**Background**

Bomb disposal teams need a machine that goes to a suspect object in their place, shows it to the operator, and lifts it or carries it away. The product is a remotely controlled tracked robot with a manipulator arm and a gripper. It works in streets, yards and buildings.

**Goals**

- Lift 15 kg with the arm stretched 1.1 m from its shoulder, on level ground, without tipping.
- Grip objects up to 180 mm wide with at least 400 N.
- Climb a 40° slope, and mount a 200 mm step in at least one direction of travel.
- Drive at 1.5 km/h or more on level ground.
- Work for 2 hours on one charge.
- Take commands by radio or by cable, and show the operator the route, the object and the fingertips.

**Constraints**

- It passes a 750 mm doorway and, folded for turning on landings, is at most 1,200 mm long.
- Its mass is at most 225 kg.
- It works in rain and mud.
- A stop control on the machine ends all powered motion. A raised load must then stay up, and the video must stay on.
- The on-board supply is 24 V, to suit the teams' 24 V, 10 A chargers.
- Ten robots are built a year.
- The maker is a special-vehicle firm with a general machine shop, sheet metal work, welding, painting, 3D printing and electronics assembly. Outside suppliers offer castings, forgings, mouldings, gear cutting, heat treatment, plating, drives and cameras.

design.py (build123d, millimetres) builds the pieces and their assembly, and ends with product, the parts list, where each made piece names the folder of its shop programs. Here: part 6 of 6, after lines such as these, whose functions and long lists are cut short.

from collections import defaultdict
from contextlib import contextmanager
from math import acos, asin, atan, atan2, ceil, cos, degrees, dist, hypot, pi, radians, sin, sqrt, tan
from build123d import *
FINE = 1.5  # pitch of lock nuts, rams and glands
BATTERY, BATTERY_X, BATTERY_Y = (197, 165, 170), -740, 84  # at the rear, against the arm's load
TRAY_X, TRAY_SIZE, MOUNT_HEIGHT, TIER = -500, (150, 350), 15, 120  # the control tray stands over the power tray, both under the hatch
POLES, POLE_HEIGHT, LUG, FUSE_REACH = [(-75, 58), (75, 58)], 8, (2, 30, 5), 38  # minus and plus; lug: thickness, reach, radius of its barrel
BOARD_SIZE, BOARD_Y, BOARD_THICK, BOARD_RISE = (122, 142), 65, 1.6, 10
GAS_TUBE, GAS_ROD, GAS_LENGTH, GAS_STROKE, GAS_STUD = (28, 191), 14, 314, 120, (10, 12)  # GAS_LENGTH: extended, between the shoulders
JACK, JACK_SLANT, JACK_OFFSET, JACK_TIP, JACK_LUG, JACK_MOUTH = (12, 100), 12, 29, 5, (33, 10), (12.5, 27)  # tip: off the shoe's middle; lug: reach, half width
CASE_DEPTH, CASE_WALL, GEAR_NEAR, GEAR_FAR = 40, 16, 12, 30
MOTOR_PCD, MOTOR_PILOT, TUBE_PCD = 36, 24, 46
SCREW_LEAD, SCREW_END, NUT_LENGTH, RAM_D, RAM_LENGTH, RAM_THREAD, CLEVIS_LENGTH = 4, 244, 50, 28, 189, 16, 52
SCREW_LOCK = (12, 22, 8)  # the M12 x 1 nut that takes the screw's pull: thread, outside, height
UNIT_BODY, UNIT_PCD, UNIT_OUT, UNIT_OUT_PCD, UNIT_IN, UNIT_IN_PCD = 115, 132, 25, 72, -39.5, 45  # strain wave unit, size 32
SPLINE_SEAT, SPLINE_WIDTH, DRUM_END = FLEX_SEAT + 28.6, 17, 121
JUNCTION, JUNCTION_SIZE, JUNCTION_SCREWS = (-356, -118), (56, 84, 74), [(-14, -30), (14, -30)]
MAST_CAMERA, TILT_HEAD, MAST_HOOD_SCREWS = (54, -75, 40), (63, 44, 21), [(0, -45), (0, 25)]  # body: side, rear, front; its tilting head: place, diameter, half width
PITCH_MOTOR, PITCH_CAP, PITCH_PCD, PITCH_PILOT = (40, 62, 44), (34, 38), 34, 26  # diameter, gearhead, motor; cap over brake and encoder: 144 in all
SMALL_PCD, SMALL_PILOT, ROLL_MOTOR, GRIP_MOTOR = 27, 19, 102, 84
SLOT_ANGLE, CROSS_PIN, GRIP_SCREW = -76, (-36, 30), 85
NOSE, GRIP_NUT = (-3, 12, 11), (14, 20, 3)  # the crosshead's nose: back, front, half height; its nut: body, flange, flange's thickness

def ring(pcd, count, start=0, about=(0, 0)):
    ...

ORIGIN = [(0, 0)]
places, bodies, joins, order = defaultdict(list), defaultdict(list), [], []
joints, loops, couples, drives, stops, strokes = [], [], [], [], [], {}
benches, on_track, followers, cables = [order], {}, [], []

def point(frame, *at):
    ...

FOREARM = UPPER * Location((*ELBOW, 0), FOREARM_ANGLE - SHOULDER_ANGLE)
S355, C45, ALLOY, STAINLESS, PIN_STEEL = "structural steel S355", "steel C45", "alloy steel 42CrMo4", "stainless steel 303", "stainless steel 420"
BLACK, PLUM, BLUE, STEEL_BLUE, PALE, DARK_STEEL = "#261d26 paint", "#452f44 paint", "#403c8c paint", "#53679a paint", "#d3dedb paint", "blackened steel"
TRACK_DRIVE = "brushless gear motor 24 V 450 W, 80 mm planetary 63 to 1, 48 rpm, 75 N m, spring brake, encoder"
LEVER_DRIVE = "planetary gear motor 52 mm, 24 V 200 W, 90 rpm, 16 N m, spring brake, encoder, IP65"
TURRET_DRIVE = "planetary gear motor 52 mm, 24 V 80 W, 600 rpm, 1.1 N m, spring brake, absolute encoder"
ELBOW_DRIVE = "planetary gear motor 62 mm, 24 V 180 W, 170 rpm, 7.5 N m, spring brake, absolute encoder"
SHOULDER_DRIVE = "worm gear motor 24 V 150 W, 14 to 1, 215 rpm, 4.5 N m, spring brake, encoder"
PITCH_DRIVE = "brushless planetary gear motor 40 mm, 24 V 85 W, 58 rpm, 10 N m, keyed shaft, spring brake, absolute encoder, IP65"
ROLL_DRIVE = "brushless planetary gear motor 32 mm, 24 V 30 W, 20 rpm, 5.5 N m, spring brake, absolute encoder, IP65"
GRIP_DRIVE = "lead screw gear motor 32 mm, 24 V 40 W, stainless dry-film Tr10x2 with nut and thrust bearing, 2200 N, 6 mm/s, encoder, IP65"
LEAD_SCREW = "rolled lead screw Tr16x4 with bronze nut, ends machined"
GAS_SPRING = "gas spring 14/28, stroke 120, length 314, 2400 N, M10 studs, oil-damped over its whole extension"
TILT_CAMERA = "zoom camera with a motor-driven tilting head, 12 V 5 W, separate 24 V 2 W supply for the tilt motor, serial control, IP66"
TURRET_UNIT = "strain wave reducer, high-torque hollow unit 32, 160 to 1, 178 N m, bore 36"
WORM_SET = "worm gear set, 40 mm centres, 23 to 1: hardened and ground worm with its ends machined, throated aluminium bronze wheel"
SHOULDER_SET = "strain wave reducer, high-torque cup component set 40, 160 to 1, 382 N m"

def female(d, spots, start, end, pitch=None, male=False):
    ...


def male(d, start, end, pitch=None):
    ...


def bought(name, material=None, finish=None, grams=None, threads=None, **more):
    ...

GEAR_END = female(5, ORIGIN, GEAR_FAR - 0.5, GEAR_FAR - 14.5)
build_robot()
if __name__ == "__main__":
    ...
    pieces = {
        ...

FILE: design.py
        "Shaft seal 35x55x7": bought("single-lip oil seal 35 x 55 x 7, NBR", "rubber NBR", "black rubber", 17),
        "Slotted nut M30": bought("slotted lock nut KM6, M30x1.5, self-locking", "steel", "steel", 45, female(30, ORIGIN, 0, 7, FINE)),
        "Key 8x7x45": bought("parallel key DIN 6885 A 8 x 7 x 45", "steel C45", "steel", 19),
        "Track reducer": bought(TRACK_DRIVE, "steel", "grey steel", 2600),
        "Track reducer output": bought(TRACK_DRIVE, "steel", "steel", 390),
        "Track motor": bought(TRACK_DRIVE, "aluminium", "black paint", 1700),
        "Track brake": bought(TRACK_DRIVE, "steel", "zinc steel", 520),
        "Gland M12": bought("GLAND M12"),
        "Bearing 3202 outer ring": bought("double row angular contact bearing 3202-2RS, 15 x 35 x 15.9", "bearing steel", "steel", 43),
        "Bearing 3202 inner ring": bought("double row angular contact bearing 3202-2RS, 15 x 35 x 15.9", "bearing steel", "steel", 23),
        "Lead screw": bought(LEAD_SCREW, "steel C45", "steel", 360, male(SCREW_LOCK[0], GEAR_FAR - 0.5, GEAR_FAR + SCREW_LOCK[2] + 1, 1) + male(16, -7, -SCREW_END, SCREW_LEAD)),
        "Lead nut": bought(LEAD_SCREW, "bronze", "bronze", 220, female(16, ORIGIN, -NUT_LENGTH, -RAM_THREAD - 1, SCREW_LEAD) + female(24, ORIGIN, 0, -RAM_THREAD - 1, FINE)),
        "Slotted nut M12": bought("slotted lock nut M12x1, self-locking, 22 x 8, 30 kN", "steel", "steel", 14, female(SCREW_LOCK[0], ORIGIN, 0, SCREW_LOCK[2], 1)),
        "Bush 28x34x25": bought("sintered bronze bush 28 x 34 x 25", "bronze", "bronze", 51),
        "Wiper 28x36x5": bought("rod wiper 28 x 36 x 5", "rubber NBR", "black rubber", 3),
        "Lever motor": bought(LEVER_DRIVE, "steel", PALE, 1620, female(4, ring(MOTOR_PCD, 4, 45), 0, -10)),
        "Lever motor shaft": bought(LEVER_DRIVE, "steel", "steel", 55, GEAR_END),
        "Angle sensor": bought("Hall angle sensor 22 mm, 5 V, 360 degrees", "PBT-GF30", "black plastic", 12),
        "Flanged bush 35x41x25": bought("sintered bronze flanged bush 35 x 41 x 28", "bronze", "bronze", 78),
        "Bush 12x14x15": bought("wrapped bronze bush 12 x 14 x 15", "bronze", "bronze", 4),
        "Bush 40x46x80": bought("sintered bronze bush 40 x 46 x 80", "bronze", "bronze", 227),
        "Wiper 40x48x5": bought("rod wiper 40 x 48 x 5", "rubber NBR", "black rubber", 4),
        "Blanking plug": bought("blanking plug for a 12.5 mm hole", "rubber EPDM", "black rubber", 1),
        "Jack screw": bought("long socket set screw M12 x 100, flat point, 45H, zinc flake", "alloy steel", "zinc steel", 72, male(JACK[0], 0, -JACK[1])),
        "Gas spring tube": bought(GAS_SPRING, "mild steel S235", "black paint", 260, male(GAS_STUD[0], 0, GAS_STUD[1])),
        "Gas spring rod": bought(GAS_SPRING, "steel C35", "chrome", 240, male(GAS_STUD[0], 0, -GAS_STUD[1])),
        "Bearing 6004 outer ring": bought("BEARING 6004"),
        "Bearing 6004 inner ring": bought("BEARING 6004"),
        "Circlip 35": bought("shaft circlip DIN 471 35 x 1.5", "spring steel", DARK_STEEL, 5, flexible=True),
        "Magnet": bought("MAGNET 6x3"),
        "Circlip 12": bought("shaft circlip DIN 471 12 x 1", "spring steel", DARK_STEEL, 1, flexible=True),
        "Right track": bought("endless rubber track belt 100 x 50 x 62, steel-cored cleats with drive and guide horns", "rubber NR", "#3a2c3c rubber", 7900),
        "Left track": bought("endless rubber track belt 100 x 50 x 62, steel-cored cleats with drive and guide horns", "rubber NR", "#3a2c3c rubber", 7900),
        "Isolator": bought("battery isolator switch 100 A 48 V, M20 bush, IP67", "PA6", "black plastic", 190, male(20, 0, 10, 1)),
        "Socket nut": bought("hex lock nut M20x1", "brass", "nickel", 4, female(20, ORIGIN, 0, 3, 1)),
        "Vent": bought("membrane vent plug M12x1, IP67", "PA6", "black plastic", 3, male(12, 0, -10, 1)),
        "Switch nut": bought("hex lock nut M12x1", "brass", "nickel", 2, female(12, ORIGIN, 0, 2.5, 1)),
        "Charge socket": bought("keyed charging socket, M20 bush, 2 poles, 16 A, IP67", "zinc", "nickel", 22, male(20, 0, 13, 1)),

        "Socket cap": bought("sealing cap M20x1 for the charging socket", "PA6", "black plastic", 3, female(20, ORIGIN, 0, -5, 1)),
        "Battery": bought("sealed lead battery 12 V 45 Ah, with central degassing and a flame arrester", "ABS", "dark grey plastic", 14500, female(6, POLES, BATTERY[2] + POLE_HEIGHT, BATTERY[2] + POLE_HEIGHT - 10)),
        "Port plug": bought("blanking plug for a 7 mm hole", "rubber EPDM", "black rubber", 0.4),
        "Vent hose": bought("battery vent hose 4 x 7, acid-proof, with a formed end", "rubber EPDM", "black rubber", 4),
        "Lock nut M6": bought("ISO7040 M6"),
        "Terminal fuse": bought("battery terminal fuse 80 A 58 V in its holder, M6", "PA6", "red plastic", 45),
        "Cable lug": bought("crimp cable lug M6, 16 mm2, sleeved", "copper", "black plastic", 11),
        "Pole cap": bought("insulating cap for an M6 battery screw", "rubber EPDM", "black rubber", 2),
        "Rubber mount": bought("rubber buffer 15 x 15, two M5 threads", "rubber NR", "black rubber", 7, female(5, ORIGIN, 0, 6) + female(5, ORIGIN, MOUNT_HEIGHT, MOUNT_HEIGHT - 6)),
        "Track driver": bought("brushless motor driver 24 V 40 A, CAN, with brake output", "aluminium", "grey paint", 380),
        "Joint driver": bought("four-channel driver for dc and brushless motors 24 V 4 x 20 A, CAN, with brake outputs", "aluminium", "grey paint", 400),
        "Contactor": bought("contactor 24 V 100 A with a fused distribution strip", "aluminium", "grey paint", 520),
        "Tray post": bought("hexagon standoff M5 x 120, male and female", "brass", "nickel", 55, male(5, 0, -10) + female(5, ORIGIN, TIER, TIER - 11)),
        "Radio modem": bought("radio and cable modem 24 V 5 W, CAN", "aluminium", "grey paint", 250),
        "Video transmitter": bought("video switch and transmitter with serial control, lamp outputs, a line output and a 12 V 8 A converter, 24 V", "aluminium", "grey paint", 420),
        "Tilt sensor": bought("two-axis tilt sensor 5 V, 60 degrees each way, IP67", "PBT-GF30", "black plastic", 35),
        "Board spacer": bought("hexagon standoff M4 x 10, male and female", "brass", "nickel", 3, male(4, 0, -6) + female(4, ORIGIN, BOARD_RISE, 3)),
        "Toggle switch": bought("sealed lever switch, M12 bush, two poles, 10 A 28 V", "brass", "chrome", 28, male(12, 0, 12, 1)),
        "Tether socket": bought("keyed tether socket, M20 bush, 8 poles, 5 A", "zinc", "nickel", 20, male(20, 0, 13, 1)),
        "Stop button": bought("latching mushroom stop switch, M16 bush, 2 NC, 5 A 28 V", "PA6", "#8c1c1c plastic", 22, male(16, 0, -28, 1)),
        "Button nut": bought("hex lock nut M16x1", "brass", "nickel", 4, female(16, ORIGIN, 0, 4, 1)),
        "Turret reducer": bought(TURRET_UNIT, "alloy steel", "grey steel", 3060),
        "Turret reducer output": bought(TURRET_UNIT, "bearing steel", "bright steel", 900, female(5, ring(UNIT_OUT_PCD, 12, 15), UNIT_OUT, UNIT_OUT - 7.5)),
        "Turret reducer input": bought(TURRET_UNIT, "alloy steel", "bright steel", 400, female(4, ring(UNIT_IN_PCD, 6), UNIT_IN, UNIT_IN + 5.5)),
        "Dowel 6x16": bought("hardened dowel pin ISO 8734 6 m6 x 16", PIN_STEEL, "stainless steel", 3.5),
        "Lock nut M8": bought("ISO7040 M8"),
        "Nut M5": bought("ISO4032 M5"),
        "Turret motor": bought(TURRET_DRIVE, "steel", "black paint", 1250, female(4, ring(MOTOR_PCD, 4, 45), 0, -10)),
        "Turret motor shaft": bought(TURRET_DRIVE, "steel", "steel", 55, GEAR_END),
        "O-ring 153x2": bought("ORING 153x2"),
        "O-ring 57x2": bought("ORING 57x2"),
        "Shaft seal 100x120x12": bought("single-lip oil seal 100 x 120 x 12, NBR", "rubber NBR", "black rubber", 50),
        "Shaft seal 40x62x7": bought("single-lip oil seal 40 x 62 x 7, NBR", "rubber NBR", "black rubber", 20),
        "Bearing 32008 outer ring": bought("taper roller bearing 32008, 40 x 68 x 19", "bearing steel", "steel", 94),
        "Bearing 32008 inner ring": bought("taper roller bearing 32008, 40 x 68 x 19", "bearing steel", "steel", 176),
        "Whip aerial": bought("whip aerial 433 MHz, M12 stud", "stainless steel 304", "dark grey paint", 45, male(12, 0, -10, 1)),
        "Video aerial": bought("stub aerial 1.2 GHz, M12 stud", "ASA", "#aab0cc plastic", 80, male(12, 0, -10, 1)),
        "Magnet ring": bought("piston magnet ring 28 x 31.5 x 4", "neodymium", "nickel", 4),
        "Elbow motor": bought(ELBOW_DRIVE, "steel", "black paint", 2300, female(4, ring(MOTOR_PCD, 4, 45), 0, -10)),
        "Elbow motor shaft": bought(ELBOW_DRIVE, "steel", "steel", 55, GEAR_END),
        "Dowel 12x35": bought("hardened dowel pin ISO 8734 12 m6 x 35", PIN_STEEL, "stainless steel", 30),
        "Limit switch box": bought("magnetic limit switch box with two Hall probes, 5 V, IP67", "PBT-GF30", "black plastic", 230),
        "Cable clamp": bought("cable saddle, 20 mm eye, for an M4 screw", "PA6", "black plastic", 2),
        "Bush 20x24x40": bought("sintered bronze bush 20 x 24 x 40", "bronze", "bronze", 39),
        "Bush 14x16x20": bought("wrapped bronze bush 14 x 16 x 20", "bronze", "bronze", 7),
        "Dowel 12x90": bought("hardened dowel pin ISO 8734 12 m6 x 90", PIN_STEEL, "stainless steel", 78),
        "Slotted nut M40": bought("slotted lock nut KM8, M40x1.5, self-locking", "steel", "steel", 85, female(40, ORIGIN, 0, 9, FINE)),
        "Flexspline": bought(SHOULDER_SET, "alloy steel", "steel", 340),
        "Circular spline": bought(SHOULDER_SET, "alloy steel", "steel", 850),
        "Shoulder motor": bought(SHOULDER_DRIVE, "aluminium", BLACK, 2300),
        "Shoulder motor shaft": bought(SHOULDER_DRIVE, "steel", "steel", 70, female(5, ORIGIN, SPLINE_SEAT - DRUM_END + 0.5, SPLINE_SEAT - DRUM_END + 14.5)),
        "Wave generator": bought(SHOULDER_SET, "alloy steel", "steel", 510),
        "Junction box": bought("die-cast junction box 84 x 56 x 74 with eleven keyed sockets, IP66", "aluminium", PLUM, 480, female(4, JUNCTION_SCREWS, 0, 8)),
        "Mast camera": bought(TILT_CAMERA, "aluminium", BLACK, 480, female(4, [(0, -25), (0, 25)], 0, 8) + female(4, MAST_HOOD_SCREWS, MAST_CAMERA[0], MAST_CAMERA[0] - 8)),
        "Mast camera head": bought(TILT_CAMERA, "aluminium", BLACK, 120),
        "Floodlight": bought("LED floodlight 12 V 20 W, IP67", "aluminium", BLACK, 420, female(4, [(0, -17), (0, 6)], 0, 8)),
        "Bearing 7000 outer ring": bought("angular contact ball bearing 7000 A, 10 x 26 x 8", "bearing steel", "steel", 13),
        "Bearing 7000 inner ring": bought("angular contact ball bearing 7000 A, 10 x 26 x 8", "bearing steel", "steel", 7),
        "Pitch motor": bought(PITCH_DRIVE, "steel", STEEL_BLUE, 950, female(4, ring(PITCH_PCD, 4, 45), 0, -8)),
        "Pitch motor shaft": bought(PITCH_DRIVE, "steel", "steel", 30),
        "Worm": bought(WORM_SET, "case-hardening steel 16MnCr5", "steel", 105),
        "Worm wheel": bought(WORM_SET, "aluminium bronze", "bronze", 410),
        "Bearing 7003 outer ring": bought("angular contact ball bearing 7003 A, 17 x 35 x 10", "bearing steel", "steel", 26),
        "Bearing 7003 inner ring": bought("angular contact ball bearing 7003 A, 17 x 35 x 10", "bearing steel", "steel", 14),
        "Key 6x6x32": bought("parallel key DIN 6885 A 6 x 6 x 32", "steel C45", "steel", 9),
        "Bearing 6804 outer ring": bought("BEARING 6804"),
        "Bearing 6804 inner ring": bought("BEARING 6804"),
        "Grommet 12": bought("cable grommet for a 12 mm hole", "rubber EPDM", "black rubber", 0.8),
        "Grommet 8": bought("cable grommet for an 8 mm hole", "rubber EPDM", "black rubber", 0.4),
        "Roll motor": bought(ROLL_DRIVE, "steel", "grey steel", 440, female(3, ring(SMALL_PCD, 4), 0, -7)),
        "Roll motor shaft": bought(ROLL_DRIVE, "steel", "steel", 12),
        "Spring pin 3x12": bought("slotted spring pin ISO 8752 3 x 12, heavy duty, 6.32 kN", "spring steel", DARK_STEEL, 0.4, flexible=True),
        "Grip motor": bought(GRIP_DRIVE, "steel", "grey steel", 390, female(3, ring(SMALL_PCD, 4), 0, -7)),
        "Grip screw": bought(GRIP_DRIVE, "stainless steel 316", "stainless steel", 60, male(10, 3, GRIP_SCREW, 2)),
        "Slip ring": bought("flanged capsule slip ring 16 mm, 18 ways of 3 A, gold contacts, sealed to IP65", "PBT-GF30", "black plastic", 14),
        "Gripper camera": bought("wide-angle colour camera 12 V 1 W, M12 stud, IP67", "aluminium", BLACK, 35, male(12, 0, -9, 1)),
        "Bearing 6808 outer ring": bought("thin section ball bearing 6808-2RS, 40 x 52 x 7", "bearing steel", "steel", 21),
        "Bearing 6808 inner ring": bought("thin section ball bearing 6808-2RS, 40 x 52 x 7", "bearing steel", "steel", 12),
        "Circlip 40": bought("shaft circlip DIN 471 40 x 1.75", "spring steel", DARK_STEEL, 5, flexible=True),
        "Grip nut": bought(GRIP_DRIVE, "bronze", "bronze", 16, female(10, ORIGIN, NOSE[0], NOSE[1] + GRIP_NUT[2], 2)),
        "Dowel 8x40": bought("hardened dowel pin ISO 8734 8 m6 x 40", PIN_STEEL, "stainless steel", 15),
        "E-clip 6": bought("DIN6799 6"),
        "Arm camera": bought("colour camera 12 V 2 W, IP67", "aluminium", BLACK, 110, female(3, [(0, -10), (0, 10)], 0, 8)),
        "Arm lamp": bought("LED lamp 12 V 5 W, IP67", "aluminium", BLACK, 70, female(3, [(0, -10), (0, 10)], 0, 8)),
        "Splice box": bought("potted splice box 44 x 44 x 24, its six leads with keyed plugs, IP67", "aluminium", BLACK, 95),
        "Bush 12x14x8": bought("wrapped bronze bush 12 x 14 x 8", "bronze", "bronze", 2),
    }
    product = {
        "name": "MRK-25UT-02 tracked bomb disposal robot",
        "yearly": 10,
        "pieces": pieces, "bodies": bodies, "joins": joins, "joints": joints, "stops": stops, "loops": loops, "couples": couples, "followers": followers, "drives": drives, "order": order,
        "tools": [{"on": "Gripper base-1", "at": point(FOREARM, 520, 0, 0), "payload_kg": 15}],
        # Screws are class 10.9 (12.9 in the reducers) and have medium thread locker; metal flanges, lids and the harness seal's slits are bedded in sealant. Neither is listed as a join
        # The worm runs in synthetic worm grease; even at a friction of 0.17 its motor's 10 N m give 87 at the wrist
        # Rails: 24 V, 80 A from two 12 V 45 Ah batteries in series, with the isolator between them, the fuse on the plus pole, then the contactor (16 mm2).
        # Ahead of its contacts the contactor's strip has four fused ways: board (2 A), modem (1 A), video (5 A), each by a 5 mm cable, and the charging socket (15 A, 6 mm, for a 24 V 10 A charger).
        # Each battery gasses only through its port and hose, out of the rear wall; the hull's air takes no hydrogen, and its membrane plug only evens out the pressure.
        # 12 V, 8 A from the video transmitter's converter; 5 V, 0.5 A on the control board. The hull carries no current.
        # CAN runs in one line from the board through the modem and the four drivers, and is terminated at both ends.
        # Track motors (450 W, 22 A, 38 A peak), their brakes and encoders: one 40 A track driver each, by an 8 mm (4 mm2) and a 4 mm cable.
        # Right joint driver (4 x 20 A): right lever (14 A peak, 6 mm cable), turret (6 mm), shoulder and elbow (10 and 15 A peak; 10 mm harness with 4 x 1.5 mm2, junction box, 7 mm cables), each with brake and encoder.
        # Left joint driver (4 x 20 A): left lever (6 mm); wrist pitch, wrist roll and grip (5, 2 and 2.5 A peak; 9 mm harness, junction box, 11 mm trunk, splice box).
        # Its fourth brake output, which the grip doesn't need, feeds the mast camera's tilt motor (24 V, 0.1 A): two more cores in the 9 mm harness, junction box, the camera's 6 mm cable.
        # From the splice box: 5 mm to the pitch motor; 6 mm to the slip ring, for roll motor, grip motor and gripper camera.
        # Control board: lever sensors; tilt sensor (4 mm); shoulder sensor and limit switches (5 mm harness); the six switches; the video transmitter's serial port, which picks the camera, zooms and tilts the mast camera, and switches the lamps.
        # The stop button lies in the contactor's coil circuit: it cuts the drivers' 24 V, and the spring brakes close; board, modem and video stay on.
        # Three cameras and three lamps: 12 V, video, and the commands for zoom and tilt from the transmitter, by the 6 mm harness and the trunk. The tether socket has the modem's line and the transmitter's line output. Aerials: 3 mm coax.
        "cables": cables,
        "show": [
            {"move": {"right track": 240, "left track": 240, "right lever": -2, "left lever": -2, "turret": -20, "shoulder": 12, "elbow": 25, "grip": 28}, "seconds": 1.2},
            {"move": {"turret": 0, "shoulder": -45, "elbow": 50, "wrist pitch": -20, "wrist roll": 90, "camera tilt": -35}, "seconds": 1.5},
            {"move": {"grip": -18}, "seconds": 0.7},
            {"move": {"shoulder": 5, "elbow": 65, "wrist pitch": -60, "turret": 75}, "seconds": 1.5},
            {"move": {"right track": 0, "left track": 0, "right lever": 0, "left lever": 0, "turret": 0, "shoulder": 0, "elbow": 0, "wrist pitch": 0, "wrist roll": 0, "camera tilt": 0}, "seconds": 1.4},
        ],
        "spec": {"grams": 205000, "volts": 24, "run_hours": 2},
    }
